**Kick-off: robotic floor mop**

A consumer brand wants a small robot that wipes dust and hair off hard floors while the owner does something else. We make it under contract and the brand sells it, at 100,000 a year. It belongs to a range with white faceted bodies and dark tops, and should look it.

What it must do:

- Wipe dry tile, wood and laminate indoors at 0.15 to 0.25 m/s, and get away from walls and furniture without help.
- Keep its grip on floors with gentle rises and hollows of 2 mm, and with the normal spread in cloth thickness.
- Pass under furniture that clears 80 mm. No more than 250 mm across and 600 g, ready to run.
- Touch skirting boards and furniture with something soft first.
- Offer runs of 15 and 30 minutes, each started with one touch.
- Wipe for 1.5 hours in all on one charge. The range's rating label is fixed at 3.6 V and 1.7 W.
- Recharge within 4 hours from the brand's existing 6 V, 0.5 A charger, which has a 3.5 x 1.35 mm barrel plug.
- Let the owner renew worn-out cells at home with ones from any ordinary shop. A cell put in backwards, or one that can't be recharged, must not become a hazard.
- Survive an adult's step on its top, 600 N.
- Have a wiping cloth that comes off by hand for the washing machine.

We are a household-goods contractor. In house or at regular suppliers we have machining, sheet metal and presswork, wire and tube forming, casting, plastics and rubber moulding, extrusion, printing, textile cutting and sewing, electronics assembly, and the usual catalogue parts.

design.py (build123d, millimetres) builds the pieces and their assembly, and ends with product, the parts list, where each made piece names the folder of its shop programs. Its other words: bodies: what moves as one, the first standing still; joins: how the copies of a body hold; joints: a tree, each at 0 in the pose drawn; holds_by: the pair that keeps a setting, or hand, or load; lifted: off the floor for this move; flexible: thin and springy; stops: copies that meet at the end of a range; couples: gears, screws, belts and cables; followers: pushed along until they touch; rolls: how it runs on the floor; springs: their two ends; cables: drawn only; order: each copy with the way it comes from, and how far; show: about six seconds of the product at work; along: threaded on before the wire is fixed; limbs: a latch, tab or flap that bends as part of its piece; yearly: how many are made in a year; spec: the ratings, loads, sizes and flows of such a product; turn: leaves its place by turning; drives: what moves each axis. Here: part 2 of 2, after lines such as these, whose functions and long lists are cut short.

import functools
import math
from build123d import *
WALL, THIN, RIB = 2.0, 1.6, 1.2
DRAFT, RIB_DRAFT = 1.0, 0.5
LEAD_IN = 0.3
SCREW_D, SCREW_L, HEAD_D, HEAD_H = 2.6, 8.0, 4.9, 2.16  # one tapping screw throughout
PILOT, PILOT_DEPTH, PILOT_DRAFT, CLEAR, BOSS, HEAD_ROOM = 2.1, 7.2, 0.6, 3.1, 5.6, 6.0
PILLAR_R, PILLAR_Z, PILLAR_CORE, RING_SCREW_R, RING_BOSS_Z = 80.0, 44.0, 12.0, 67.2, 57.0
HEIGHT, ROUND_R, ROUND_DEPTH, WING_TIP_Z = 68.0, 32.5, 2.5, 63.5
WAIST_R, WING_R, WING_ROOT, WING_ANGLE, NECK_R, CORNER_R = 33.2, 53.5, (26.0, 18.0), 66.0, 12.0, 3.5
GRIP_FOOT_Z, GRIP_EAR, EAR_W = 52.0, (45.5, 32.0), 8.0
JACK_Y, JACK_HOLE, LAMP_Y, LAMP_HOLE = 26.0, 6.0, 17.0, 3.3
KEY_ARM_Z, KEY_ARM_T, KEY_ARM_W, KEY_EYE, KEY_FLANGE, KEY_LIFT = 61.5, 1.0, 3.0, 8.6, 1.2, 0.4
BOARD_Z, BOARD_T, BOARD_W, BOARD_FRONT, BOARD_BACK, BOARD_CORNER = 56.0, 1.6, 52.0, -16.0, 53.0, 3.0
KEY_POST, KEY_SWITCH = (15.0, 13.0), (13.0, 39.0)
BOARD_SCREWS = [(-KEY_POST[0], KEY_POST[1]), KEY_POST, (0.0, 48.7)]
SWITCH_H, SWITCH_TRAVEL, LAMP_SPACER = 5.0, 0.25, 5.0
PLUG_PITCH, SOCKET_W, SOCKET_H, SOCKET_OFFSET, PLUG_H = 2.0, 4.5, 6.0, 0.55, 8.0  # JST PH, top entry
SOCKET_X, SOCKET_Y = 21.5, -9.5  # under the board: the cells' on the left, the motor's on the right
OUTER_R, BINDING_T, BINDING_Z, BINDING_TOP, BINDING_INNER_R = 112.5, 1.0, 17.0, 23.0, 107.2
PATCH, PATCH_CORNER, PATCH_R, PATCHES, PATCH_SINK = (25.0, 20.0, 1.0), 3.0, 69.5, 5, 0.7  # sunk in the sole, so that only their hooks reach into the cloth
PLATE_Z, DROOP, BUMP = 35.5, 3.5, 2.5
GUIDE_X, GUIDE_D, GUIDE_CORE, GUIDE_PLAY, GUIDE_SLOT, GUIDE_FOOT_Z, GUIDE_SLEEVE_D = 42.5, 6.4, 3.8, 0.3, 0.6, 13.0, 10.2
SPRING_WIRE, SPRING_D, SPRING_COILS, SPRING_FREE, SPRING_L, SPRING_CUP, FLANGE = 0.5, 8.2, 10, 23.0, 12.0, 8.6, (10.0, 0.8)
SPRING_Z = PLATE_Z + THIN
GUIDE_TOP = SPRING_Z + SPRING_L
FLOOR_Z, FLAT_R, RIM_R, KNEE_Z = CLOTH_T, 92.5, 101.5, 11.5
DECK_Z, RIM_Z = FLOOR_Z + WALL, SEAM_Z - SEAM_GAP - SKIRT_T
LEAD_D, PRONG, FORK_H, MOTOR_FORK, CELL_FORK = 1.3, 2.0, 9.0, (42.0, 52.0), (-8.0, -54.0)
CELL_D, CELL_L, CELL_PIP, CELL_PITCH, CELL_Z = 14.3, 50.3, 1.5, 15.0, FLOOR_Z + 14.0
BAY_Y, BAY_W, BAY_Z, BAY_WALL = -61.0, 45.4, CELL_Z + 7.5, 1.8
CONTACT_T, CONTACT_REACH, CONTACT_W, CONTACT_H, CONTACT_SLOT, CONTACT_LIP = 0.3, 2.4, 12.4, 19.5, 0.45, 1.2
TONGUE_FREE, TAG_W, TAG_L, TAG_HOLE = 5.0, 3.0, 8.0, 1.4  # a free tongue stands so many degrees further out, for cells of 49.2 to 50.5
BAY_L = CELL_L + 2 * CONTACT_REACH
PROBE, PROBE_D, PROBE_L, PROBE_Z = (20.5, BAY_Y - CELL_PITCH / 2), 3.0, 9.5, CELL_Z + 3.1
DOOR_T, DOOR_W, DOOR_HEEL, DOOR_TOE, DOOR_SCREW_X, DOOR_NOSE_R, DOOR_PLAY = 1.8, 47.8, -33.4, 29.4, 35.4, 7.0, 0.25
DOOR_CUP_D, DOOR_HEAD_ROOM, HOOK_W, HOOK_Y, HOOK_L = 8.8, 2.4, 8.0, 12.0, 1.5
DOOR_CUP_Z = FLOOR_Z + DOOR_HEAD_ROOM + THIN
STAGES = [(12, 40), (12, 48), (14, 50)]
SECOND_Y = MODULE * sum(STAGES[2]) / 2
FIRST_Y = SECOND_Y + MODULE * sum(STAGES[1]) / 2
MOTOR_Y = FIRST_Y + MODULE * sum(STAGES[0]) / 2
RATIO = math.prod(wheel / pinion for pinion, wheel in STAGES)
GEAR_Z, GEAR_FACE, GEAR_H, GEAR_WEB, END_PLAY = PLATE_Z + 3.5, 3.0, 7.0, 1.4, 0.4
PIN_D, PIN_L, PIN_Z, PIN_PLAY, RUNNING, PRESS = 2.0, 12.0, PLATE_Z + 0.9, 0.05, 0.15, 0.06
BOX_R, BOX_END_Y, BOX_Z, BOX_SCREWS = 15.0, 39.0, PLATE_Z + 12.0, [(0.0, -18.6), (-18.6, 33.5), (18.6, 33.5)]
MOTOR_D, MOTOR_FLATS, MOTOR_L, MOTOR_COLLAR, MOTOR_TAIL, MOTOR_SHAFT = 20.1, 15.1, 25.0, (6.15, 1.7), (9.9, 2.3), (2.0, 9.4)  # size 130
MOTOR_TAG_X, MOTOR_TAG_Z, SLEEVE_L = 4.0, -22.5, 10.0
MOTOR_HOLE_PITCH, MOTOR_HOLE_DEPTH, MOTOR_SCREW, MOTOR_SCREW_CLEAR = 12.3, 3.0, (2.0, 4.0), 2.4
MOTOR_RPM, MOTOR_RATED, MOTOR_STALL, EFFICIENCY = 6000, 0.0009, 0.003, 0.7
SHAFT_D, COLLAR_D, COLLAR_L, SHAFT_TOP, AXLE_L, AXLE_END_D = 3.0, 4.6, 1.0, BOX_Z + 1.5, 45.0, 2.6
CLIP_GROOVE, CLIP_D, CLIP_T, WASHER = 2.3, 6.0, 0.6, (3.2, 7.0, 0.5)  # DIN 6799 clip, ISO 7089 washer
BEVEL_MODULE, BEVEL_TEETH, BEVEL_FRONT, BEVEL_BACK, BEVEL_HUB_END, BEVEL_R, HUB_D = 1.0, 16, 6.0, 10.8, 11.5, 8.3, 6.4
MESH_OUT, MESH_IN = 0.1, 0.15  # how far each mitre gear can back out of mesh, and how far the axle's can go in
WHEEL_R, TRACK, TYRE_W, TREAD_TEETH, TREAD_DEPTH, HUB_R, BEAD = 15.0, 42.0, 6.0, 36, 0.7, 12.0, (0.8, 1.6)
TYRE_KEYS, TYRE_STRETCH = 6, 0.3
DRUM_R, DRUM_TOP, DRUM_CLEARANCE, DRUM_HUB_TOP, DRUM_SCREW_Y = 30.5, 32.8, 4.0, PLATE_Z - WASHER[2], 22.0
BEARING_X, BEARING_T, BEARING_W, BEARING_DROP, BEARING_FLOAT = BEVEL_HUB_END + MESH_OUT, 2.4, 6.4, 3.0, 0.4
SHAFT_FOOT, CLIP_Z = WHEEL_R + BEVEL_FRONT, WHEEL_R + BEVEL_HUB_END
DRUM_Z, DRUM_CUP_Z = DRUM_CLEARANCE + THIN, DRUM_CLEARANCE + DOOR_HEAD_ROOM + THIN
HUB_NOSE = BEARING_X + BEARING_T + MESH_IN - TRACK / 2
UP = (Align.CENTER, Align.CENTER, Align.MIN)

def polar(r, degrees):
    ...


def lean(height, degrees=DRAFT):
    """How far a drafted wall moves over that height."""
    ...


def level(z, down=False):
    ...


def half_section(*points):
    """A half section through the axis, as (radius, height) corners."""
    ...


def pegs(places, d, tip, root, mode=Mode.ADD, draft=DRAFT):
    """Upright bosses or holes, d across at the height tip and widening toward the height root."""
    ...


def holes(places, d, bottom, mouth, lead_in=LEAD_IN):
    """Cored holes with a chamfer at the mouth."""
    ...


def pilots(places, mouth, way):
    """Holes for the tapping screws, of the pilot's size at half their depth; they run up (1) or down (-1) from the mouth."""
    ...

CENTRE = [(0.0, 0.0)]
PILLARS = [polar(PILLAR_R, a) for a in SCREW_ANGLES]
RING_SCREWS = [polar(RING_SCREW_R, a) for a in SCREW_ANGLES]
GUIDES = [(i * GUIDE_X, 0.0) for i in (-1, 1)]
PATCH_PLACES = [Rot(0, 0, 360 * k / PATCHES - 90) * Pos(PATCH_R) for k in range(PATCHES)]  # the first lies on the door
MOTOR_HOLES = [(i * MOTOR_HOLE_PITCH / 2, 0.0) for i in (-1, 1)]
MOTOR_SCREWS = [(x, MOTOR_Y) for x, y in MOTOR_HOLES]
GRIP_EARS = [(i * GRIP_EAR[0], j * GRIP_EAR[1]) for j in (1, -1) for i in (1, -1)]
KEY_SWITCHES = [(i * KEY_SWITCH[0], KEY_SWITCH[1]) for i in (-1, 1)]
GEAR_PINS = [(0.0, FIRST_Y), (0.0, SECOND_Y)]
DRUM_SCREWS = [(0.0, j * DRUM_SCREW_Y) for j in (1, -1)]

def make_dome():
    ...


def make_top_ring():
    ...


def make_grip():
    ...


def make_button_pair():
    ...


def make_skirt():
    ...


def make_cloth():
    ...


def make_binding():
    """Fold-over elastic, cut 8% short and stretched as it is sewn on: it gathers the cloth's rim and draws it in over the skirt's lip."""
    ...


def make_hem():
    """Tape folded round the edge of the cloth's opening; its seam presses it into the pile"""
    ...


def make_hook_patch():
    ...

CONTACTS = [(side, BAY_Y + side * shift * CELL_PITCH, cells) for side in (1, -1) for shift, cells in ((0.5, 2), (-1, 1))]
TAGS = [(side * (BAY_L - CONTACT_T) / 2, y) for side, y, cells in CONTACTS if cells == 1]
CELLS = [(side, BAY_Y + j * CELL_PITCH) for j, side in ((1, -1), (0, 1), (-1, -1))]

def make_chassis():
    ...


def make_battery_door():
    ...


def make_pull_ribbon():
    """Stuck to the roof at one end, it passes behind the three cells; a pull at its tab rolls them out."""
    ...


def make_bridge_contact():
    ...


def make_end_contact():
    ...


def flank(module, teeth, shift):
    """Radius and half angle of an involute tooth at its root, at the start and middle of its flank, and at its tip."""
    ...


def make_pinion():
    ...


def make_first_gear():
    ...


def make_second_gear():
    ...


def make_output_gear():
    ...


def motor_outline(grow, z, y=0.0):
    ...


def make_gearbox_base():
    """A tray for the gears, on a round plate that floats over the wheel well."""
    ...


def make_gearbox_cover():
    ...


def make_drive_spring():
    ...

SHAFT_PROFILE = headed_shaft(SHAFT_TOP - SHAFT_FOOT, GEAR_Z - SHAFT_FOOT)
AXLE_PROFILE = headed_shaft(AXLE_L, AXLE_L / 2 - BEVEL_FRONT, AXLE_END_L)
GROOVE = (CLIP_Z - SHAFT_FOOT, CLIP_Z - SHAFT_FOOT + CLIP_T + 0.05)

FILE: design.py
def make_drive_shaft():
    """Knurled under both gears to 3.1 across, which bites their bores and still passes the bearings; drawn plain"""
    with BuildPart() as shaft:
        revolve(half_section(*SHAFT_PROFILE), Axis.Z)
        revolve(half_section((CLIP_GROOVE / 2, GROOVE[0]), (SHAFT_D, GROOVE[0]), (SHAFT_D, GROOVE[1]), (CLIP_GROOVE / 2, GROOVE[1])), Axis.Z, mode=Mode.SUBTRACT)
    return shaft.part


def make_axle():
    """Knurled to 3.1 under the bevel gear, and to 2.7 on the reduced ends, which the gear passes untouched; drawn plain"""
    with BuildPart() as axle:
        revolve(half_section(*AXLE_PROFILE), Axis.Z)
    return axle.part


def make_bevel_gear():
    """A mitre gear with its apex at the origin; the teeth run back into a full disc."""
    cone = BEVEL_MODULE * BEVEL_TEETH / math.sqrt(2)
    virtual = BEVEL_TEETH * math.sqrt(2)
    points = [(r, math.pi / virtual - half) for r, half in flank(BEVEL_MODULE, virtual, 0)]
    back = Plane((0, 0, cone * math.sqrt(2)), x_dir=(1, 0, -1), z_dir=(1, 0, 1))
    gap = lambda i, side, size: back.from_local_coords(polar(points[i][0], side * math.degrees(points[i][1]))) * size
    beyond = lambda side, size: gap(3, side, size) + back.x_dir * size
    sections = [Face(Wire([Edge.make_line(gap(0, -1, s), gap(0, 1, s)), Edge.make_line(beyond(-1, s), beyond(1, s)),
                           *[e for j in (1, -1) for e in (Edge.make_line(gap(0, j, s), gap(1, j, s)), Edge.make_three_point_arc(*[gap(i, j, s) for i in (1, 2, 3)]), Edge.make_line(gap(3, j, s), beyond(j, s)))]]))
                for s in (0.6, 1.25)]
    tip = math.tan(math.pi / 4 + math.atan((BEVEL_MODULE - 0.05) / cone))
    with BuildPart() as tooth_gap:
        loft(sections, ruled=True)
    with BuildPart() as gear:
        revolve(half_section((0, BEVEL_FRONT), (BEVEL_FRONT * tip, BEVEL_FRONT), (BEVEL_R - 0.1, (BEVEL_R - 0.1) / tip), (BEVEL_R, BEVEL_BACK), (0, BEVEL_BACK)), Axis.Z)
        with PolarLocations(0, BEVEL_TEETH):
            add(tooth_gap.part, mode=Mode.SUBTRACT)
        pegs(CENTRE, HUB_D - 1, BEVEL_HUB_END, BEVEL_BACK, draft=0)
        revolve(half_section((HUB_D / 2 - 0.5, BEVEL_BACK), (HUB_D / 2 - 0.4, BEVEL_FRONT + 1.6), (4.0, BEVEL_FRONT + 1.6), (BEVEL_R - 1.6, BEVEL_BACK)), Axis.Z, mode=Mode.SUBTRACT)
        holes(CENTRE, SHAFT_D - PRESS, BEVEL_FRONT, BEVEL_HUB_END)
        holes(CENTRE, SHAFT_D - PRESS, BEVEL_HUB_END, BEVEL_FRONT)
    return gear.part


def make_carriage():
    """A drum that turns on the drive shaft; the axle lies in the open slots of two walls under its roof, and the weight keeps it at their ends."""
    roof, hub_z, bore, mouth = DRUM_TOP - THIN, CLIP_Z + CLIP_T + MESH_OUT, (SHAFT_D + RUNNING) / 2, WHEEL_R - BEARING_DROP
    with BuildPart() as bearing:
        with BuildSketch(Plane.YZ):
            Polygon((-BEARING_W / 2, mouth), (BEARING_W / 2, mouth), (BEARING_W / 2 + 0.1, WHEEL_R + 2.5), (9, roof), (-9, roof), (-BEARING_W / 2 - 0.1, WHEEL_R + 2.5), align=None)
            with Locations((0, WHEEL_R)):
                Circle(bore, mode=Mode.SUBTRACT)
            flare = [(bore, WHEEL_R), (bore + 0.02, mouth + 1), (bore + 0.4, mouth)]
            Polygon(*[(-y, z) for y, z in flare], *flare[::-1], align=None, mode=Mode.SUBTRACT)
        extrude(amount=BEARING_T, both=True)
        # The wall has its named thickness at the axle
        with BuildSketch(level(mouth)):
            Rectangle(BEARING_T - 2 * lean(BEARING_DROP, RIB_DRAFT), DRUM_R)
        extrude(amount=roof - mouth, taper=-RIB_DRAFT, mode=Mode.INTERSECT)
    with BuildPart() as drum:
        pegs(CENTRE, 2 * DRUM_R, DRUM_TOP, DRUM_Z)
        fillet(drum.edges().filter_by(GeomType.CIRCLE).sort_by(Axis.Z)[-1], THIN + 0.6)
        with BuildPart(mode=Mode.SUBTRACT) as room:
            pegs(CENTRE, 2 * (DRUM_R - THIN), roof, DRUM_Z)
            fillet(room.edges().filter_by(GeomType.CIRCLE).sort_by(Axis.Z)[-1], 0.6)
        pegs(CENTRE, HUB_D, hub_z, roof)
        pegs(CENTRE, HUB_D, DRUM_HUB_TOP, DRUM_TOP)
        holes(CENTRE, 2 * bore, hub_z, DRUM_HUB_TOP)
        # The left wall, between the bevel gear and its wheel, alone locates the axle
        with Locations((-BEARING_X - BEARING_T / 2, 0), (BEARING_X + BEARING_T / 2 - BEARING_FLOAT, 0)):
            add(bearing.part)
        pegs(DRUM_SCREWS, BOSS, DRUM_CUP_Z, roof)
        pegs(DRUM_SCREWS, CLEAR, DRUM_CUP_Z + PILOT_DEPTH, DRUM_TOP, Mode.SUBTRACT)
        pilots(DRUM_SCREWS, DRUM_CUP_Z, 1)
    return drum.part


def make_carriage_cover():
    under, outer = DRUM_Z - THIN, DRUM_R + lean(DRUM_TOP - DRUM_Z)
    lip = outer - THIN - 0.2
    with BuildPart() as cover:
        revolve(half_section((0, under), (outer - 0.8, under), (outer, under + 0.8), (outer, DRUM_Z), (lip, DRUM_Z), (lip, DRUM_Z + 1.1), (lip - 0.4, DRUM_Z + 1.5), (lip - RIB, DRUM_Z + 1.5), (lip - RIB, DRUM_Z), (0, DRUM_Z)), Axis.Z)
        with BuildSketch(level(under)):
            with Locations(*[(i * TRACK / 2, 0) for i in (1, -1)]):
                RectangleRounded(TYRE_W + 1.6, 2 * math.sqrt(WHEEL_R ** 2 - (WHEEL_R - DRUM_Z) ** 2) + 1.6, 1.5)
        extrude(amount=THIN, mode=Mode.SUBTRACT)
        pegs(DRUM_SCREWS, DOOR_CUP_D, DRUM_CUP_Z, DRUM_Z)
        pegs(DRUM_SCREWS, HEAD_ROOM, DRUM_CUP_Z - THIN, under, Mode.SUBTRACT)
        holes(DRUM_SCREWS, CLEAR, DRUM_CUP_Z, DRUM_CUP_Z - THIN, 0)
        # Keepers close the slots under the axle
        pegs([(i * (BEARING_X + (BEARING_T - BEARING_FLOAT) / 2), 0) for i in (1, -1)], 2.0, WHEEL_R - SHAFT_D / 2 - 0.2, DRUM_Z, draft=2 * DRAFT)
    return cover.part


def tyre_keys(r):
    """Bars across the rim, as high as the bead, by which the hub drives its tyre."""
    bead, width = BEAD
    with BuildSketch() as keys:
        with PolarLocations(r + bead, TYRE_KEYS):
            Rectangle(bead + LEAD_IN, width, align=(Align.MAX, Align.CENTER))
    return keys.sketch


def make_wheel_hub():
    half, (bead, width) = TYRE_W / 2, BEAD
    with BuildPart() as hub:
        revolve(half_section((0, -THIN / 2), (HUB_R - THIN, -THIN / 2), (HUB_R - THIN + 0.1, -half), (HUB_R - LEAD_IN, -half), (HUB_R, LEAD_IN - half), (HUB_R, -width / 2), (HUB_R + bead, -0.2), (HUB_R + bead, 0.2),
                        (HUB_R, width / 2), (HUB_R, half - LEAD_IN), (HUB_R - LEAD_IN, half), (HUB_R - THIN + 0.1, half), (HUB_R - THIN, THIN / 2), (0, THIN / 2)), Axis.Z)
        extrude(tyre_keys(HUB_R), half - LEAD_IN, both=True)
        pegs(CENTRE, HUB_D - 0.4, HUB_NOSE, 0)
        pegs(CENTRE, HUB_D - 0.4, half, 0)
        holes(CENTRE, AXLE_END_D - PRESS, (AXLE_L - TRACK) / 2, HUB_NOSE)
    return hub.part


def make_tyre():
    step, (bead, width), r = 360 / TREAD_TEETH, BEAD, HUB_R - TYRE_STRETCH
    with BuildPart() as tyre:
        with BuildSketch():
            Polygon(*[polar(radius, step * (k + part)) for k in range(TREAD_TEETH) for radius, part in ((WHEEL_R, -0.15), (WHEEL_R, 0.15), (WHEEL_R - TREAD_DEPTH, 0.4), (WHEEL_R - TREAD_DEPTH, 0.6))], align=None)
        extrude(amount=TYRE_W / 2, both=True)
        # The bore is stretched over the hub's bead and keys
        revolve(half_section((0, -TYRE_W), (r, -TYRE_W), (r, -width / 2), (r + bead, -0.2), (r + bead, 0.2), (r, width / 2), (r, TYRE_W), (0, TYRE_W)), Axis.Z, mode=Mode.SUBTRACT)
        extrude(tyre_keys(r), TYRE_W, both=True, mode=Mode.SUBTRACT)
    return tyre.part


def make_control_board():
    with BuildPart() as board:
        with BuildSketch() as outline:
            with Locations((0, BOARD_FRONT)):
                Rectangle(BOARD_W, 2 * BOARD_BACK, align=(Align.CENTER, Align.MIN))
            Circle(BOARD_BACK, mode=Mode.INTERSECT)
            fillet(outline.vertices(), BOARD_CORNER)
        extrude(amount=BOARD_T)
        holes(BOARD_SCREWS, CLEAR, 0, BOARD_T, 0)
    return board.part


# ---------------------------------------------------------------- bought parts

def cross_recess(top, size):
    with BuildSketch(level(top, down=True)) as cross:
        Rectangle(size, 0.6)
        Rectangle(0.6, size)
    return cross.sketch


def make_screw():
    with BuildPart() as screw:
        r, head = SCREW_D / 2, HEAD_D / 2
        revolve(half_section((0, -SCREW_L), (0.25, -SCREW_L), (r, 2.08 - SCREW_L), (r, 0), (head, 0), (head, 1.25), (1.65, HEAD_H), (0, HEAD_H)), Axis.Z)
        extrude(cross_recess(HEAD_H, SCREW_D), 1.1, mode=Mode.SUBTRACT)
    return screw.part


def make_guide_screw():
    """The same screw with a washer head."""
    with BuildPart() as screw:
        add(make_screw())
        Cylinder(FLANGE[0] / 2, FLANGE[1], align=UP)
    return screw.part


def make_motor_screw():
    d, length = MOTOR_SCREW
    with BuildPart() as screw:
        revolve(half_section((0, -length), (0.75, -length), (d / 2, 0.24 - length), (d / 2, 0), (d, 0), (d, 0.72), (1.2, 1.6), (0, 1.6)), Axis.Z)
        extrude(cross_recess(1.6, d), 0.9, mode=Mode.SUBTRACT)
    return screw.part


def make_thermistor():
    with BuildPart() as probe:
        Cylinder(PROBE_D / 2, PROBE_L, align=UP)
        fillet(probe.edges().sort_by(Axis.Z)[0], PROBE_D / 2 - 0.1)
    return probe.part


def make_gear_pin():
    with BuildPart() as pin:
        Cylinder(PIN_D / 2, PIN_L, align=UP)
        chamfer(pin.edges().filter_by(GeomType.CIRCLE), 0.2)
    return pin.part


def make_thrust_washer():
    with BuildPart() as washer:
        Cylinder(WASHER[1] / 2, WASHER[2], align=UP)
        Hole(WASHER[0] / 2)
    return washer.part


def make_e_clip():
    with BuildPart() as clip:
        with BuildSketch():
            Circle(CLIP_D / 2)
            Circle(CLIP_GROOVE / 2, mode=Mode.SUBTRACT)
            Polygon((0, -0.97), (1.0, -0.97), (CLIP_D / 2, -1.5), (CLIP_D / 2, 1.5), (1.0, 0.97), (0, 0.97), align=None, mode=Mode.SUBTRACT)
        extrude(amount=CLIP_T)
    return clip.part


def make_cell():
    with BuildPart() as cell:
        Cylinder(CELL_D / 2, CELL_L - CELL_PIP, align=UP)
        chamfer(cell.edges().filter_by(GeomType.CIRCLE), 0.4)
        Cylinder(2.55, CELL_L, align=UP)
    return cell.part


def make_motor_case():
    """Can with two tapped holes, end bell and solder tags; the front face is z = 0."""
    with BuildPart() as case:
        extrude(motor_outline(0, -MOTOR_L), MOTOR_L)
        pegs(CENTRE, MOTOR_COLLAR[0], MOTOR_COLLAR[1], 0, draft=0)
        pegs(CENTRE, MOTOR_TAIL[0], -MOTOR_L - MOTOR_TAIL[1], -MOTOR_L, draft=0)
        holes(CENTRE, 13.4, -MOTOR_L + 1.5, -0.8, 0)
        pegs(MOTOR_HOLES, MOTOR_SCREW[0] + 1.0, -MOTOR_HOLE_DEPTH, 0, draft=0)
        holes(MOTOR_HOLES, MOTOR_SCREW[0], -MOTOR_HOLE_DEPTH, 0, 0)
        holes(CENTRE, MOTOR_SHAFT[0] + 0.04, -MOTOR_L - 1.2, MOTOR_COLLAR[1], 0)
        with Locations(*[(i * MOTOR_TAG_X, MOTOR_FLATS / 2, MOTOR_TAG_Z) for i in (1, -1)]):
            Box(2.0, 3.0, 0.4, align=(Align.CENTER, Align.MIN, Align.MAX))
    return case.part


def make_motor_rotor():
    """Shaft, three-pole armature and commutator."""
    with BuildPart() as rotor:
        pegs(CENTRE, MOTOR_SHAFT[0], -MOTOR_L - 1, MOTOR_SHAFT[1], draft=0)
        with BuildSketch(level(-15)):
            Circle(6.3)
            with PolarLocations(5.0, 3):
                Rectangle(4.0, 1.6, mode=Mode.SUBTRACT)
        extrude(amount=10)
        pegs(CENTRE, 9.0, -17.5, -2.5, draft=0)
        pegs(CENTRE, 4.0, -MOTOR_L + 1.6, -0.9, draft=0)
    return rotor.part


def make_suppressor():
    """A ceramic disc whose legs lie on the motor's tags."""
    with BuildPart() as capacitor:
        with Locations((0, 0, 2.4)):
            Cylinder(2.2, 2.0, rotation=(90, 0, 0))
        with Locations((0, 0, 0.25)):
            Box(2 * MOTOR_TAG_X + 1, 0.5, 0.5)
    return capacitor.part


def make_switch_body():
    with BuildPart() as body:
        Box(6, 6, 3.5, align=UP)
        holes(CENTRE, 3.6, 2.0, 3.5, 0)
    return body.part


def make_switch_plunger():
    with BuildPart() as plunger:
        pegs(CENTRE, 3.5, 2.0 + SWITCH_TRAVEL, SWITCH_H, draft=0)
    return plunger.part


def make_charging_socket():
    """Upright jack for a 3.5 x 1.35 barrel plug."""
    with BuildPart() as jack:
        Box(7.0, 7.0, 8.2, align=UP)
        Cylinder(JACK_HOLE / 2 - 0.3, 10.0, align=UP)
        holes(CENTRE, 3.8, 2.0, 10.0)
        Cylinder(1.3 / 2, 8.5, align=UP)
    return jack.part


def make_lamp():
    """A 3 mm (T-1) lamp on its spacer."""
    with BuildPart() as lamp:
        Cylinder(1.5, LAMP_SPACER + 5.1, align=UP)
        fillet(lamp.edges().sort_by(Axis.Z)[-1], 1.4)
        Cylinder(1.9, LAMP_SPACER + 1, align=UP)
        Cylinder(2.2, LAMP_SPACER, align=UP)
    return lamp.part


def socket(poles):
    """JST PH header; its pins stand in a row along x and its mouth faces +z."""
    width = PLUG_PITCH * (poles - 1)
    with BuildPart() as header:
        with Locations((0, -SOCKET_OFFSET, 0)):
            Box(width + 3.9, SOCKET_W, SOCKET_H, align=UP)
        with Locations((0, -SOCKET_OFFSET, 1.2)):
            Box(width + 2.9, SOCKET_W - 1.0, SOCKET_H, align=UP, mode=Mode.SUBTRACT)
            Box(1.4, SOCKET_W, SOCKET_H, align=(Align.CENTER, Align.MIN, Align.MIN), mode=Mode.SUBTRACT)
    return header.part


def plug(poles):
    """JST PHR housing with its key, as it sits in the header."""
    width = PLUG_PITCH * (poles - 1)
    with BuildPart() as housing:
        with Locations((0, -SOCKET_OFFSET, 1.2)):
            Box(width + 2.94, SOCKET_W - 1.0, PLUG_H - 1.2, align=UP)
            Box(1.2, SOCKET_W / 2, PLUG_H - 1.2, align=(Align.CENTER, Align.MIN, Align.MIN))
        with Locations((0, -SOCKET_OFFSET, PLUG_H - 1.0)):
            Box(width + 3.8, SOCKET_W, 1.0, align=UP)
    return housing.part


def make_cell_socket():
    return socket(3)


def make_cell_plug():
    return plug(3)


def make_motor_socket():
    return socket(2)


def make_motor_plug():
    return plug(2)


def from_below(x, y, z):
    return Location((x, y, z), (180, 0, 0))


def under_board(side):
    """A socket's place: mouth down, pins along y, key toward the board's edge."""
    return Plane((side * SOCKET_X, SOCKET_Y, BOARD_Z - BOARD_T), x_dir=(0, side, 0), z_dir=(0, 0, -1)).location


def on_axle(x, side, turn=0.0):
    """On the axle at x, with the piece's own z toward that side."""
    return Location((x, 0, WHEEL_R), (0, 90 * side, turn))


def in_slot(side, y):
    return Plane((side * BAY_L / 2, y, BAY_Z - CONTACT_H - 0.1), x_dir=(0, 0, 1), z_dir=(-side, 0, 0)).location


if __name__ == "__main__":
    screw, pin, patch, cell = make_screw(), make_gear_pin(), make_hook_patch(), make_cell()
    bevel, hub, tyre = make_bevel_gear(), make_wheel_hub(), make_tyre()
    bridge, end, switch, plunger = make_bridge_contact(), make_end_contact(), make_switch_body(), make_switch_plunger()
    spring, guide_screw, motor_screw = make_drive_spring(), make_guide_screw(), make_motor_screw()
    assembly = Compound(children=[
        Location() * make_chassis(),  # Chassis-1
        Location() * make_dome(),  # Dome-1
        Location() * make_top_ring(),  # Top ring-1
        Location() * make_grip(),  # Grip-1
        Location() * make_button_pair(),  # Button pair-1
        Location() * make_skirt(),  # Skirt-1
        Location() * make_cloth(),  # Cloth-1
        Location() * make_binding(),  # Binding-1
        Location() * make_hem(),  # Hem-1
        *[Pos(0, 0, FLOOR_Z + PATCH_SINK - PATCH[2]) * place * patch for place in PATCH_PLACES],  # Hook patch
        Location((0, BAY_Y, FLOOR_Z)) * make_battery_door(),  # Battery door-1
        *[in_slot(side, y) * bridge for side, y, cells in CONTACTS if cells == 2],  # Bridge contact
        *[in_slot(side, y) * end for side, y, cells in CONTACTS if cells == 1],  # End contact
        *[Location((-side * CELL_L / 2, y, CELL_Z), (0, 90 * side, 0)) * cell for side, y in CELLS],  # Cell
        Location() * make_pull_ribbon(),  # Pull ribbon-1
        Location((*PROBE, PROBE_Z)) * make_thermistor(),  # Thermistor-1
        Location() * make_gearbox_base(),  # Gearbox base-1
        Location() * make_gearbox_cover(),  # Gearbox cover-1
        Location((0, MOTOR_Y, PLATE_Z)) * make_motor_case(),  # Motor case-1
        Location((0, MOTOR_Y, PLATE_Z)) * make_motor_rotor(),  # Motor rotor-1
        Location((0, MOTOR_Y + MOTOR_FLATS / 2 + 1.6, PLATE_Z + MOTOR_TAG_Z)) * make_suppressor(),  # Suppression capacitor-1
        *[Location((x, y, SPRING_Z)) * spring for x, y in GUIDES],  # Drive spring
        Location((0, MOTOR_Y, GEAR_Z - 0.7)) * make_pinion(),  # Pinion-1
        Location((0, FIRST_Y, GEAR_Z)) * make_first_gear(),  # First gear-1
        Location((0, SECOND_Y, GEAR_Z + GEAR_H), (0, 180, 0)) * make_second_gear(),  # Second gear-1
        Location((0, 0, GEAR_Z)) * make_output_gear(),  # Output gear-1
        *[Location((x, y, PIN_Z)) * pin for x, y in GEAR_PINS],  # Gear pin
        Location((0, 0, SHAFT_FOOT)) * make_drive_shaft(),  # Drive shaft-1
        Location((0, 0, DRUM_HUB_TOP)) * make_thrust_washer(),  # Thrust washer-1
        Location((0, 0, CLIP_Z), (0, 0, 90)) * make_e_clip(),  # E-clip-1
        Location((0, 0, WHEEL_R)) * bevel,  # Bevel gear-1
        on_axle(0, -1, 180 / BEVEL_TEETH) * bevel,  # Bevel gear-2
        Location() * make_carriage(),  # Carriage-1
        Location() * make_carriage_cover(),  # Carriage cover-1
        on_axle(-AXLE_L / 2, 1) * make_axle(),  # Axle-1
        *[on_axle(side * TRACK / 2, side) * hub for side in (-1, 1)],  # Wheel hub
        *[on_axle(side * TRACK / 2, side) * tyre for side in (-1, 1)],  # Tyre
        Location((0, 0, BOARD_Z - BOARD_T)) * make_control_board(),  # Control board-1
        *[Location((x, y, BOARD_Z)) * switch for x, y in KEY_SWITCHES],  # Switch
        *[Location((x, y, BOARD_Z)) * plunger for x, y in KEY_SWITCHES],  # Switch plunger
        Location((0, JACK_Y, BOARD_Z)) * make_charging_socket(),  # Charging socket-1
        Location((0, LAMP_Y, BOARD_Z)) * make_lamp(),  # Lamp-1
        under_board(-1) * make_cell_socket(),  # Cell socket-1
        under_board(-1) * make_cell_plug(),  # Cell plug-1
        under_board(1) * make_motor_socket(),  # Motor socket-1
        under_board(1) * make_motor_plug(),  # Motor plug-1
        *[Location((x, y, BOX_Z + THIN)) * screw for x, y in BOX_SCREWS],  # Gearbox screw
        *[Location((x, y, PLATE_Z + THIN)) * motor_screw for x, y in MOTOR_SCREWS],  # Motor screw
        *[Location((x, y, GUIDE_TOP)) * guide_screw for x, y in GUIDES],  # Guide screw
        *[from_below(x, y, DRUM_CUP_Z - THIN) * screw for x, y in DRUM_SCREWS],  # Carriage screw
        *[from_below(x, y, BOARD_Z - BOARD_T) * screw for x, y in BOARD_SCREWS],  # Board screw
        *[from_below(x, y, GRIP_FOOT_Z) * screw for x, y in GRIP_EARS],  # Grip screw
        *[from_below(x, y, RING_BOSS_Z - WALL) * screw for x, y in RING_SCREWS],  # Ring screw
        *[from_below(x, y, PILLAR_Z - WALL) * screw for x, y in PILLARS],  # Dome screw
        from_below(DOOR_SCREW_X, BAY_Y, DOOR_CUP_Z - THIN) * screw,  # Door screw-1
    ])


def copies(name, count):
    return [f"{name}-{k + 1}" for k in range(count)]


def moulding(name, material, finish):
    return {"folder": name, "material": material, "finish": finish}


def hinge(name, on, moves, at, axis):
    return {"name": name, "type": "hinge", "on": on, "moves": moves, "at": at, "axis": axis}


def put(names, way, travel):
    return {"put": names, "from": way, "travel": travel}


def lead(finish, points, start="body"):
    return {"d": LEAD_D, "finish": finish, "through": [[start if k == 0 else "body", list(at), list(way)] for k, (at, way) in enumerate(points)]}


def into_plug(side, pin):
    """A lead's last stretch: in between a guide post and a prop, and up into its plug."""
    y, back = SOCKET_Y + pin * PLUG_PITCH, BOARD_Z - BOARD_T - PLUG_H
    z = back - 3.2 * LEAD_D
    return [((side * GUIDE_X, y - 3, z), (-side, 0.15, 0)), ((side * (SOCKET_X + back - z), y, z), (-side, 0, 0)), ((side * SOCKET_X, y, back), (0, 0, 1))]


def motor_lead(side):
    """From a motor tag, in a bow that lets the drive float, through the fork on the deck and in a slack loop over it."""
    tag, (x, y), rise = (side * MOTOR_TAG_X, MOTOR_Y + MOTOR_FLATS / 2 + 3, PLATE_Z + MOTOR_TAG_Z), MOTOR_FORK, -side * LEAD_D * 0.6
    return [(tag, (0, 1, 0)), ((tag[0] + 9, tag[1] + 10, tag[2] + 2.5 + rise), (1, 0, 0)), ((x, y, DECK_Z + 6 + rise), (1, 0, 0)), ((x + 14, y - 15, 17 + rise), (0.7, -0.7, 0.2)),
            ((2 * x, 0, 23 + rise), (0, -1, 0.15)), ((x + 28, -30, 32 + rise), (-1, 0, 0.3)), *into_plug(1, side / 2)]


def cell_lead(start, pin):
    """From a tag or the thermistor through the fork on the bay, and in a slack loop over the deck."""
    (x, y), z = CELL_FORK, BAY_Z + BAY_WALL + 5 + pin * LEAD_D * 1.2
    return [*start, ((x, y, z), (0, 1, 0)), ((x - 14, y + 10, z + 1), (-1, 0.1, 0)), ((x - 56, y + 26, z - 4), (-1, 0.6, -0.1)), ((x - 76, 0, z - 6), (0, 1, 0)),
            ((x - 64, 16, z), (1, 0, 0.5)), ((x - 52, 0, z + 7), (0.3, -1, 0.2)), *into_plug(-1, pin)]


TAG_Z, PROBE_TOP = BAY_Z - 0.1 + TAG_L - TAG_W / 2, PROBE_Z + PROBE_L
PLUS_START = [((*TAGS[1], TAG_Z), (1, -0.6, 0)), ((CELL_FORK[0] - 13, BAY_Y + 4, TAG_Z + 1), (0.2, -1, 0)), ((CELL_FORK[0] - 6, BAY_Y - 3, TAG_Z + 2), (1, 0, 0))]
MINUS_START = [((*TAGS[0], TAG_Z), (-1, 0, 0)), ((CELL_FORK[0] + 14, BAY_Y - 13, TAG_Z - 1), (-1, 0.3, 0))]
PROBE_START = [((PROBE[0] - 0.7, PROBE[1], PROBE_TOP), (0, 0, 1)), ((PROBE[0] - 6, PROBE[1], PROBE_TOP + 5), (-1, 0, 0))]
PROBE_RETURN = [((PROBE[0] + 0.7, PROBE[1], PROBE_TOP), (0, 0, 1)), ((PROBE[0] + 4.5, PROBE[1] - 3.8, PROBE_TOP + 6), (1, -1.1, 0)), ((*TAGS[0], TAG_Z + TAG_W / 2), (0, 0, -1))]
ABOVE, BELOW, CLOCKWISE = [0, 0, 1], [0, 0, -1], [0, 0, -1]
SCREWS = {"Gearbox screw": 3, "Carriage screw": 2, "Board screw": 3, "Grip screw": 4, "Ring screw": 4, "Dome screw": 4, "Door screw": 1}
SCREW_COPIES = {name: copies(name, count) for name, count in SCREWS.items()}
MOTOR = "size 130 brushed DC motor 3.6 V 0.6 W 6000 rpm, knurled shaft, two M2 holes"
SWITCH = "tactile switch 6 x 6 x 5, 3.4 N, 12 V 50 mA"
SHAFT_DRIVE = {"by": ["Motor case-1", "Motor rotor-1"], "rated": round(MOTOR_RATED * RATIO * EFFICIENCY, 3), "peak": round(MOTOR_STALL * RATIO * EFFICIENCY, 3), "speed": round(6 * MOTOR_RPM / RATIO)}
BOARD_PARTS = ["Switch-1", "Switch-2", "Charging socket-1", "Lamp-1", "Cell socket-1", "Motor socket-1"]
MOTOR_THREADS = [{"male": False, "d": MOTOR_SCREW[0], "pitch": 0.4, "from": [x, y, 0], "to": [x, y, -MOTOR_HOLE_DEPTH]} for x, y in MOTOR_HOLES]
WHITE, BLACK, NATURAL = "#f1efec plastic", "#1c1c1e plastic", "#ece9df plastic"

product = {
    "name": "Robotic floor mop",
    "yearly": 100000,
    "pieces": {
        "Chassis": moulding("chassis", "ABS", WHITE),
        "Dome": moulding("dome", "ABS", WHITE),
        "Top ring": moulding("top_ring", "ABS", BLACK),
        "Grip": moulding("grip", "ABS", BLACK),
        "Button pair": moulding("button_pair", "ABS", BLACK),
        "Skirt": moulding("skirt", "TPE", "#dde4e4 plastic"),
        "Battery door": moulding("battery_door", "ABS", WHITE),
        "Gearbox base": moulding("gearbox_base", "acetal (POM)", NATURAL),
        "Gearbox cover": moulding("gearbox_cover", "acetal (POM)", NATURAL),
        "Pinion": moulding("pinion", "acetal (POM)", NATURAL),
        "First gear": moulding("first_gear", "acetal (POM)", NATURAL),
        "Second gear": moulding("second_gear", "acetal (POM)", NATURAL),
        "Output gear": moulding("output_gear", "acetal (POM)", NATURAL),
        "Bevel gear": moulding("bevel_gear", "acetal (POM)", NATURAL),
        "Carriage": moulding("carriage", "PA6", NATURAL),
        "Carriage cover": moulding("carriage_cover", "ABS", WHITE),
        "Wheel hub": moulding("wheel_hub", "acetal (POM)", NATURAL),
        "Tyre": moulding("tyre", "rubber NR", "grey rubber"),
        # The plush is die-cut flat and sewn to its tapes over a form of the sole; its loose pile is drawn as tufts
        "Cloth": {"folder": "cloth", "material": "fabric", "finish": "#087aa6 fabric"},
        "Binding": {"bought": "fold-over elastic tape 15 mm, 650 mm off the reel", "material": "fabric", "finish": "#17aee0 fabric", "grams": 4},
        "Hem": {"bought": "polyester bias tape 16 mm, 330 mm off the reel", "material": "fabric", "finish": "#17aee0 fabric", "grams": 1},
        "Pull ribbon": {"bought": "polyester ribbon 10 mm, 65 mm off the reel", "material": "fabric", "finish": "red fabric", "grams": 0.1},
        "Hook patch": {"folder": "hook_patch", "material": "fabric", "finish": "white fabric"},
        "Drive spring": {"folder": "drive_spring", "material": "stainless steel 304", "finish": "stainless steel"},
        "Bridge contact": {"folder": "bridge_contact", "material": "spring steel", "finish": "nickel", "flexible": True},
        "End contact": {"folder": "end_contact", "material": "spring steel", "finish": "nickel", "flexible": True},
        "Drive shaft": {"folder": "drive_shaft", "material": "cold-heading steel C10C", "finish": "nickel"},
        "Axle": {"folder": "axle", "material": "cold-heading steel C10C", "finish": "nickel"},
        "Control board": {"folder": "control_board", "material": "FR4", "finish": "green plastic"},
        "Cell": {"bought": "NiMH cell AA (HR6) 1.2 V 0.8 Ah", "material": "steel", "finish": "#3f8f4a paint", "grams": 22},
        "Motor case": {"bought": MOTOR, "material": "steel", "finish": "zinc steel", "grams": 12, "threads": MOTOR_THREADS},
        "Motor rotor": {"bought": MOTOR, "material": "steel", "finish": "copper", "grams": 5},
        "Suppression capacitor": {"bought": "ceramic disc capacitor 100 nF 50 V", "material": "ceramic", "finish": "#c9782c plastic", "grams": 0.2},
        "Thermistor": {"bought": "NTC thermistor 10 kohm B3950, 3 mm epoxy probe with leads", "material": "epoxy", "finish": "black plastic", "grams": 0.2},
        "Gear pin": {"bought": f"ISO2338 {PIN_D:g}x{PIN_L:g}"},
        "Thrust washer": {"bought": f"ISO7089 M{SHAFT_D:g}"},
        "E-clip": {"bought": f"DIN6799 {CLIP_GROOVE:g}"},
        "Switch": {"bought": SWITCH, "material": "PA6", "finish": "black plastic", "grams": 0.25},
        "Switch plunger": {"bought": SWITCH, "material": "PA6", "finish": "black plastic", "grams": 0.05},
        "Charging socket": {"bought": "upright DC jack 3.5 x 1.35, 12 V 1 A", "material": "PBT-GF30", "finish": "black plastic", "grams": 0.8},
        "Lamp": {"bought": "3 mm red and green LED 2 V 20 mA on a 5 mm spacer", "material": "epoxy", "finish": "#55585a plastic", "grams": 0.2},
        "Cell socket": {"bought": "JST B3B-PH-K header 2 A", "material": "PA6", "finish": NATURAL, "grams": 0.3},
        "Cell plug": {"bought": "JST PHR-3 plug 2 A", "material": "PA6", "finish": NATURAL, "grams": 0.2},
        "Motor socket": {"bought": "JST B2B-PH-K header 2 A", "material": "PA6", "finish": NATURAL, "grams": 0.2},
        "Motor plug": {"bought": "JST PHR-2 plug 2 A", "material": "PA6", "finish": NATURAL, "grams": 0.15},
        "Motor screw": {"bought": "ISO7045 M{:g}x{:g}".format(*MOTOR_SCREW)},
        "Guide screw": {"bought": f"washer-head tapping screw {SCREW_D:g} x {SCREW_L:g}, washer {FLANGE[0]:g}", "material": "steel", "finish": "zinc steel", "grams": 0.9,
                        "threads": [{"male": True, "d": SCREW_D, "pitch": -1.17, "from": [0, 0, 0], "to": [0, 0, -SCREW_L]}]},
        **{name: {"bought": f"TAPPING {SCREW_D:g}x{SCREW_L:g}"} for name in SCREWS},
    },

    "bodies": {
        "body": ["Chassis-1"],
        "drive": ["Gearbox base-1", "Gearbox cover-1", "Motor case-1", "Suppression capacitor-1", *copies("Gear pin", 2), *copies("Motor screw", 2), *SCREW_COPIES["Gearbox screw"]],
        "carriage": ["Carriage-1", "Carriage cover-1", "Thrust washer-1", *SCREW_COPIES["Carriage screw"]],
        "wheels": ["Axle-1", "Bevel gear-2", *copies("Wheel hub", 2), *copies("Tyre", 2)],
        "shaft": ["Drive shaft-1", "Output gear-1", "Bevel gear-1", "E-clip-1"],
        "second gear": ["Second gear-1"],
        "first gear": ["First gear-1"],
        "rotor": ["Motor rotor-1", "Pinion-1"],
        "left plunger": ["Switch plunger-1"],
        "right plunger": ["Switch plunger-2"],
    },
    "joins": [
        ["Pinion-1", "Motor rotor-1", "press"], ["Output gear-1", "Drive shaft-1", "press"], ["Bevel gear-1", "Drive shaft-1", "press"], ["E-clip-1", "Drive shaft-1", "snap"],
        *[[copy, "Axle-1", "press"] for copy in ("Bevel gear-2", "Wheel hub-1", "Wheel hub-2")],
        *[[tyre, hub, "press"] for tyre, hub in zip(copies("Tyre", 2), copies("Wheel hub", 2))],  # stretched over bead and keys
        *[[copy, "Control board-1", "solder"] for copy in BOARD_PARTS],
        ["Suppression capacitor-1", "Motor case-1", "solder"], ["Thermistor-1", "Chassis-1", "glue"], ["Pull ribbon-1", "Chassis-1", "glue"],
        ["Cell plug-1", "Cell socket-1", "press"], ["Motor plug-1", "Motor socket-1", "press"],  # friction locks that a hand undoes
        ["Hook patch-1", "Battery door-1", "glue"], *[[copy, "Chassis-1", "glue"] for copy in copies("Hook patch", PATCHES)[1:]],
        ["Binding-1", "Cloth-1", "sew"], ["Hem-1", "Cloth-1", "sew"],
        ["Binding-1", "Skirt-1", "snap"],  # the elastic binding is pulled over the skirt's lip and closes behind it; the hook patches hold the cloth's sole
    ],
    "joints": [
        # On the floor the robot's weight holds the drive up against its springs; lifted, it hangs on the well's rim
        {"name": "float", "type": "slide", "on": "body", "moves": "drive", "at": [0, 0, PLATE_Z], "axis": ABOVE, "range": [-DROOP, BUMP], "holds_by": "load", "lifted": True},
        hinge("shaft", "drive", "shaft", [0, 0, GEAR_Z], CLOCKWISE),
        # The carriage turns on the shaft and under the thrust washer; its heading is the sum of shaft and swivel
        hinge("swivel", "shaft", "carriage", [0, 0, DRUM_TOP], CLOCKWISE),
        hinge("axle", "carriage", "wheels", [0, 0, WHEEL_R], [-1, 0, 0]),
        hinge("second gear", "drive", "second gear", [0, SECOND_Y, GEAR_Z], CLOCKWISE),
        hinge("first gear", "drive", "first gear", [0, FIRST_Y, GEAR_Z], CLOCKWISE),
        hinge("rotor", "drive", "rotor", [0, MOTOR_Y, PLATE_Z], CLOCKWISE),
        *[{"name": f"{side} switch", "type": "slide", "on": "body", "moves": f"{side} plunger", "at": [x, y, BOARD_Z + SWITCH_H], "axis": BELOW, "range": [0, SWITCH_TRAVEL]} for side, (x, y) in zip(("left", "right"), KEY_SWITCHES)],
    ],
    "stops": [{"joint": "float", "at": -DROOP, "between": ["Gearbox base-1", "Chassis-1"]}, {"joint": "float", "at": BUMP, "between": ["Gearbox base-1", "Guide screw-1"]}],
    "springs": [{"copy": copy, "from": ["drive", [x, y, SPRING_Z]], "to": ["body", [x, y, GUIDE_TOP]]} for copy, (x, y) in zip(copies("Drive spring", 2), GUIDES)],
    "limbs": [{"name": f"{side} button", "of": "Button pair-1", "box": [[min(i, i * WAIST_R), KEY_POST[1] + KEY_EYE / 2 + 1, BOARD_Z], [max(i, i * WAIST_R), WING_R, HEIGHT]],
               "at": [i * KEY_POST[0], KEY_POST[1] + KEY_EYE / 2 + 1, KEY_ARM_Z + KEY_ARM_T / 2], "axis": [-1, 0, 0], "range": [0, 0.68]} for side, i in (("left", -1), ("right", 1))],
    "followers": [{"joint": f"{side} switch", "between": [copy, f"{side} button"], "toward": -1} for side, copy in zip(("left", "right"), copies("Switch plunger", 2))],
    # The shaft turns by the sum of the axle's turn and the carriage's: the cloth drags 0.5 N, the wheels roll up to 1.5 N, and above it the carriage swings.
    "couples": [
        {"follows": "swivel", "drive": "axle", "ratio": -1, "between": ["Bevel gear-1", "Bevel gear-2"]},
        {"follows": "second gear", "drive": "shaft", "ratio": -STAGES[2][1] / STAGES[2][0], "between": ["Second gear-1", "Output gear-1"]},
        {"follows": "first gear", "drive": "second gear", "ratio": -STAGES[1][1] / STAGES[1][0], "between": ["First gear-1", "Second gear-1"]},
        {"follows": "rotor", "drive": "first gear", "ratio": -STAGES[0][1] / STAGES[0][0], "between": ["Pinion-1", "First gear-1"]},
    ],
    # The one motor drives both travel and steering, and load alone shares it out; it is listed at the shaft
    "drives": [{"joint": "shaft", **SHAFT_DRIVE}],
    "rolls": {"along": [0, 1, 0], "wheels": [["axle", "Tyre-1"], ["axle", "Tyre-2"]], "driven_by": "axle"},
    # Cell rail: three NiMH cells, 3.6 V, up to 0.45 A running and 0.9 A stalled, by two 26 AWG leads to J2; a 0.75 A resettable fuse takes short circuits.
    # Charging rail: 6 V 0.5 A from the plug-top charger at J1, held to about 0.25 A by resistors. It also feeds the controller, and is off unless that turns it on.
    # Thermistor: between two cells, by the third lead of J2 and the minus tag. A divider gives the controller the cells' voltage.
    # Motor: low-side MOSFET Q1 with a flyback diode and a 0.1 ohm shunt, by two 26 AWG leads from J3. Both buttons and the lamp stand on the board;
    # either button stops the motor. There are no brakes or encoders.
    # The firmware runs under the watchdog. It times the runs, and ends one under 3.0 V or after 2 s over 0.6 A (a jam).
    # It charges only cells of 2.7 to 4.3 V that show under 0.45 ohm at a test pulse, which alkaline ones don't; flatter ones get pulses of a tenth for 10 minutes.
    # The divider reads through fuse, guard, leads and contacts: their resistance is stored at the final test, with a reference pack, and is taken off.
    # It stops charging when the voltage peaks or passes 4.7 V, at a rise of 0.5 K a minute, at 45 C, with the thermistor open, or after 3.5 hours. Its code is left out
    "cables": [lead("red plastic", cell_lead(PLUS_START, 1)), lead("yellow plastic", cell_lead(PROBE_START, 0)), lead("black plastic", cell_lead(MINUS_START, -1)), lead("black plastic", PROBE_RETURN),
               lead("red plastic", motor_lead(-1), "drive"), lead("blue plastic", motor_lead(1), "drive")],
    "order": [
        {"group": "wheel set", "steps": [
            {"put": ["Axle-1"]}, put(["Bevel gear-2"], [-1, 0, 0], 20), put(["Wheel hub-1"], [-1, 0, 0], 12), put(["Wheel hub-2"], [1, 0, 0], 12),
            put(["Tyre-1"], [-1, 0, 0], 10), put(["Tyre-2"], [1, 0, 0], 10)]},
        {"group": "motor", "steps": [{"put": ["Motor case-1", "Motor rotor-1"]}, put(["Suppression capacitor-1"], [0, 1, 0], 8)]},
        {"group": "output", "steps": [{"put": ["Drive shaft-1"]}, put(["Output gear-1"], ABOVE, 12)]},
        {"group": "drive", "steps": [
            {"put": ["Gearbox base-1"]}, put(copies("Gear pin", 2), ABOVE, 15), put(["@motor"], BELOW, 25), put(copies("Motor screw", 2), ABOVE, 15), put(["Pinion-1"], ABOVE, 12),
            put(["@output"], ABOVE, 30), put(["First gear-1"], ABOVE, 12), put(["Second gear-1"], ABOVE, 12), put(["Gearbox cover-1"], ABOVE, 8), put(SCREW_COPIES["Gearbox screw"], ABOVE, 12),
            put(["Thrust washer-1"], BELOW, 20), put(["Carriage-1"], BELOW, 20), {"put": ["E-clip-1"], "path": [[0, -6, 0], [0, 0, -25]]}, put(["Bevel gear-1"], BELOW, 25),
            put(["@wheel set"], BELOW, 30), put(["Carriage cover-1"], BELOW, 15), put(SCREW_COPIES["Carriage screw"], BELOW, 15)]},
        {"group": "board", "steps": [
            {"put": ["Control board-1"]}, put(BOARD_PARTS[2:4], ABOVE, 12), put(BOARD_PARTS[4:], BELOW, 12), put(["Switch-1", "Switch plunger-1"], ABOVE, 12), put(["Switch-2", "Switch plunger-2"], ABOVE, 12)]},
        {"group": "panel", "steps": [{"put": ["Grip-1"]}, put(["Button pair-1"], BELOW, 18), put(["@board"], BELOW, 18), put(SCREW_COPIES["Board screw"], BELOW, 14)]},
        {"group": "top", "steps": [{"put": ["Top ring-1"]}, put(["@panel"], BELOW, 20), put(SCREW_COPIES["Grip screw"], BELOW, 12)]},
        {"group": "mop", "steps": [{"put": ["Cloth-1"]}, put(["Binding-1"], ABOVE, 10), put(["Hem-1"], BELOW, 10)]},
        {"put": ["Chassis-1"]}, put([*copies("Bridge contact", 2), *copies("End contact", 2)], BELOW, 30), put(["Thermistor-1"], ABOVE, 15),
        put(["@drive"], ABOVE, 55), put(copies("Drive spring", 2), ABOVE, 20), put(copies("Guide screw", 2), ABOVE, 15), put(["Skirt-1"], ABOVE, 40),
        # The shell stands on its edge beside the chassis, which the leads reach with slack; their plugs go straight into the open face of its board
        {"group": "shell", "steps": [{"put": ["Dome-1"]}, put(["@top"], ABOVE, 20), put(SCREW_COPIES["Ring screw"], BELOW, 45), put(["Cell plug-1", "Motor plug-1"], BELOW, 45)]},
        put(["@shell"], ABOVE, 40), put(SCREW_COPIES["Dome screw"], BELOW, 48), put(["Pull ribbon-1"], BELOW, 25), put(copies("Cell", 3), BELOW, 25),
        {"put": ["Battery door-1"], "turn": {"at": [DOOR_HEEL, BAY_Y, FLOOR_Z], "axis": [0, 1, 0], "angle": 30}, "from": [0.3, 0, -1], "travel": 12},
        put(SCREW_COPIES["Door screw"], BELOW, 14), put(copies("Hook patch", PATCHES), BELOW, 8), put(["@mop"], BELOW, 25),
    ],
    "show": [
        {"move": {"right button": 0.68}, "seconds": 0.3}, {"move": {"right button": 0}, "light": True, "seconds": 0.3},
        {"move": {"shaft": 1440, "axle": 1440}, "seconds": 2, "steady": True}, {"move": {"shaft": 2160}, "seconds": 1, "steady": True}, {"move": {"shaft": 3600, "axle": 2880}, "seconds": 2, "steady": True},
    ],
    "spec": {"size": [2 * OUTER_R, 2 * OUTER_R, 70], "grams": 500, "volts": 3.6, "watts": 1.7, "run_hours": 1.5},
}
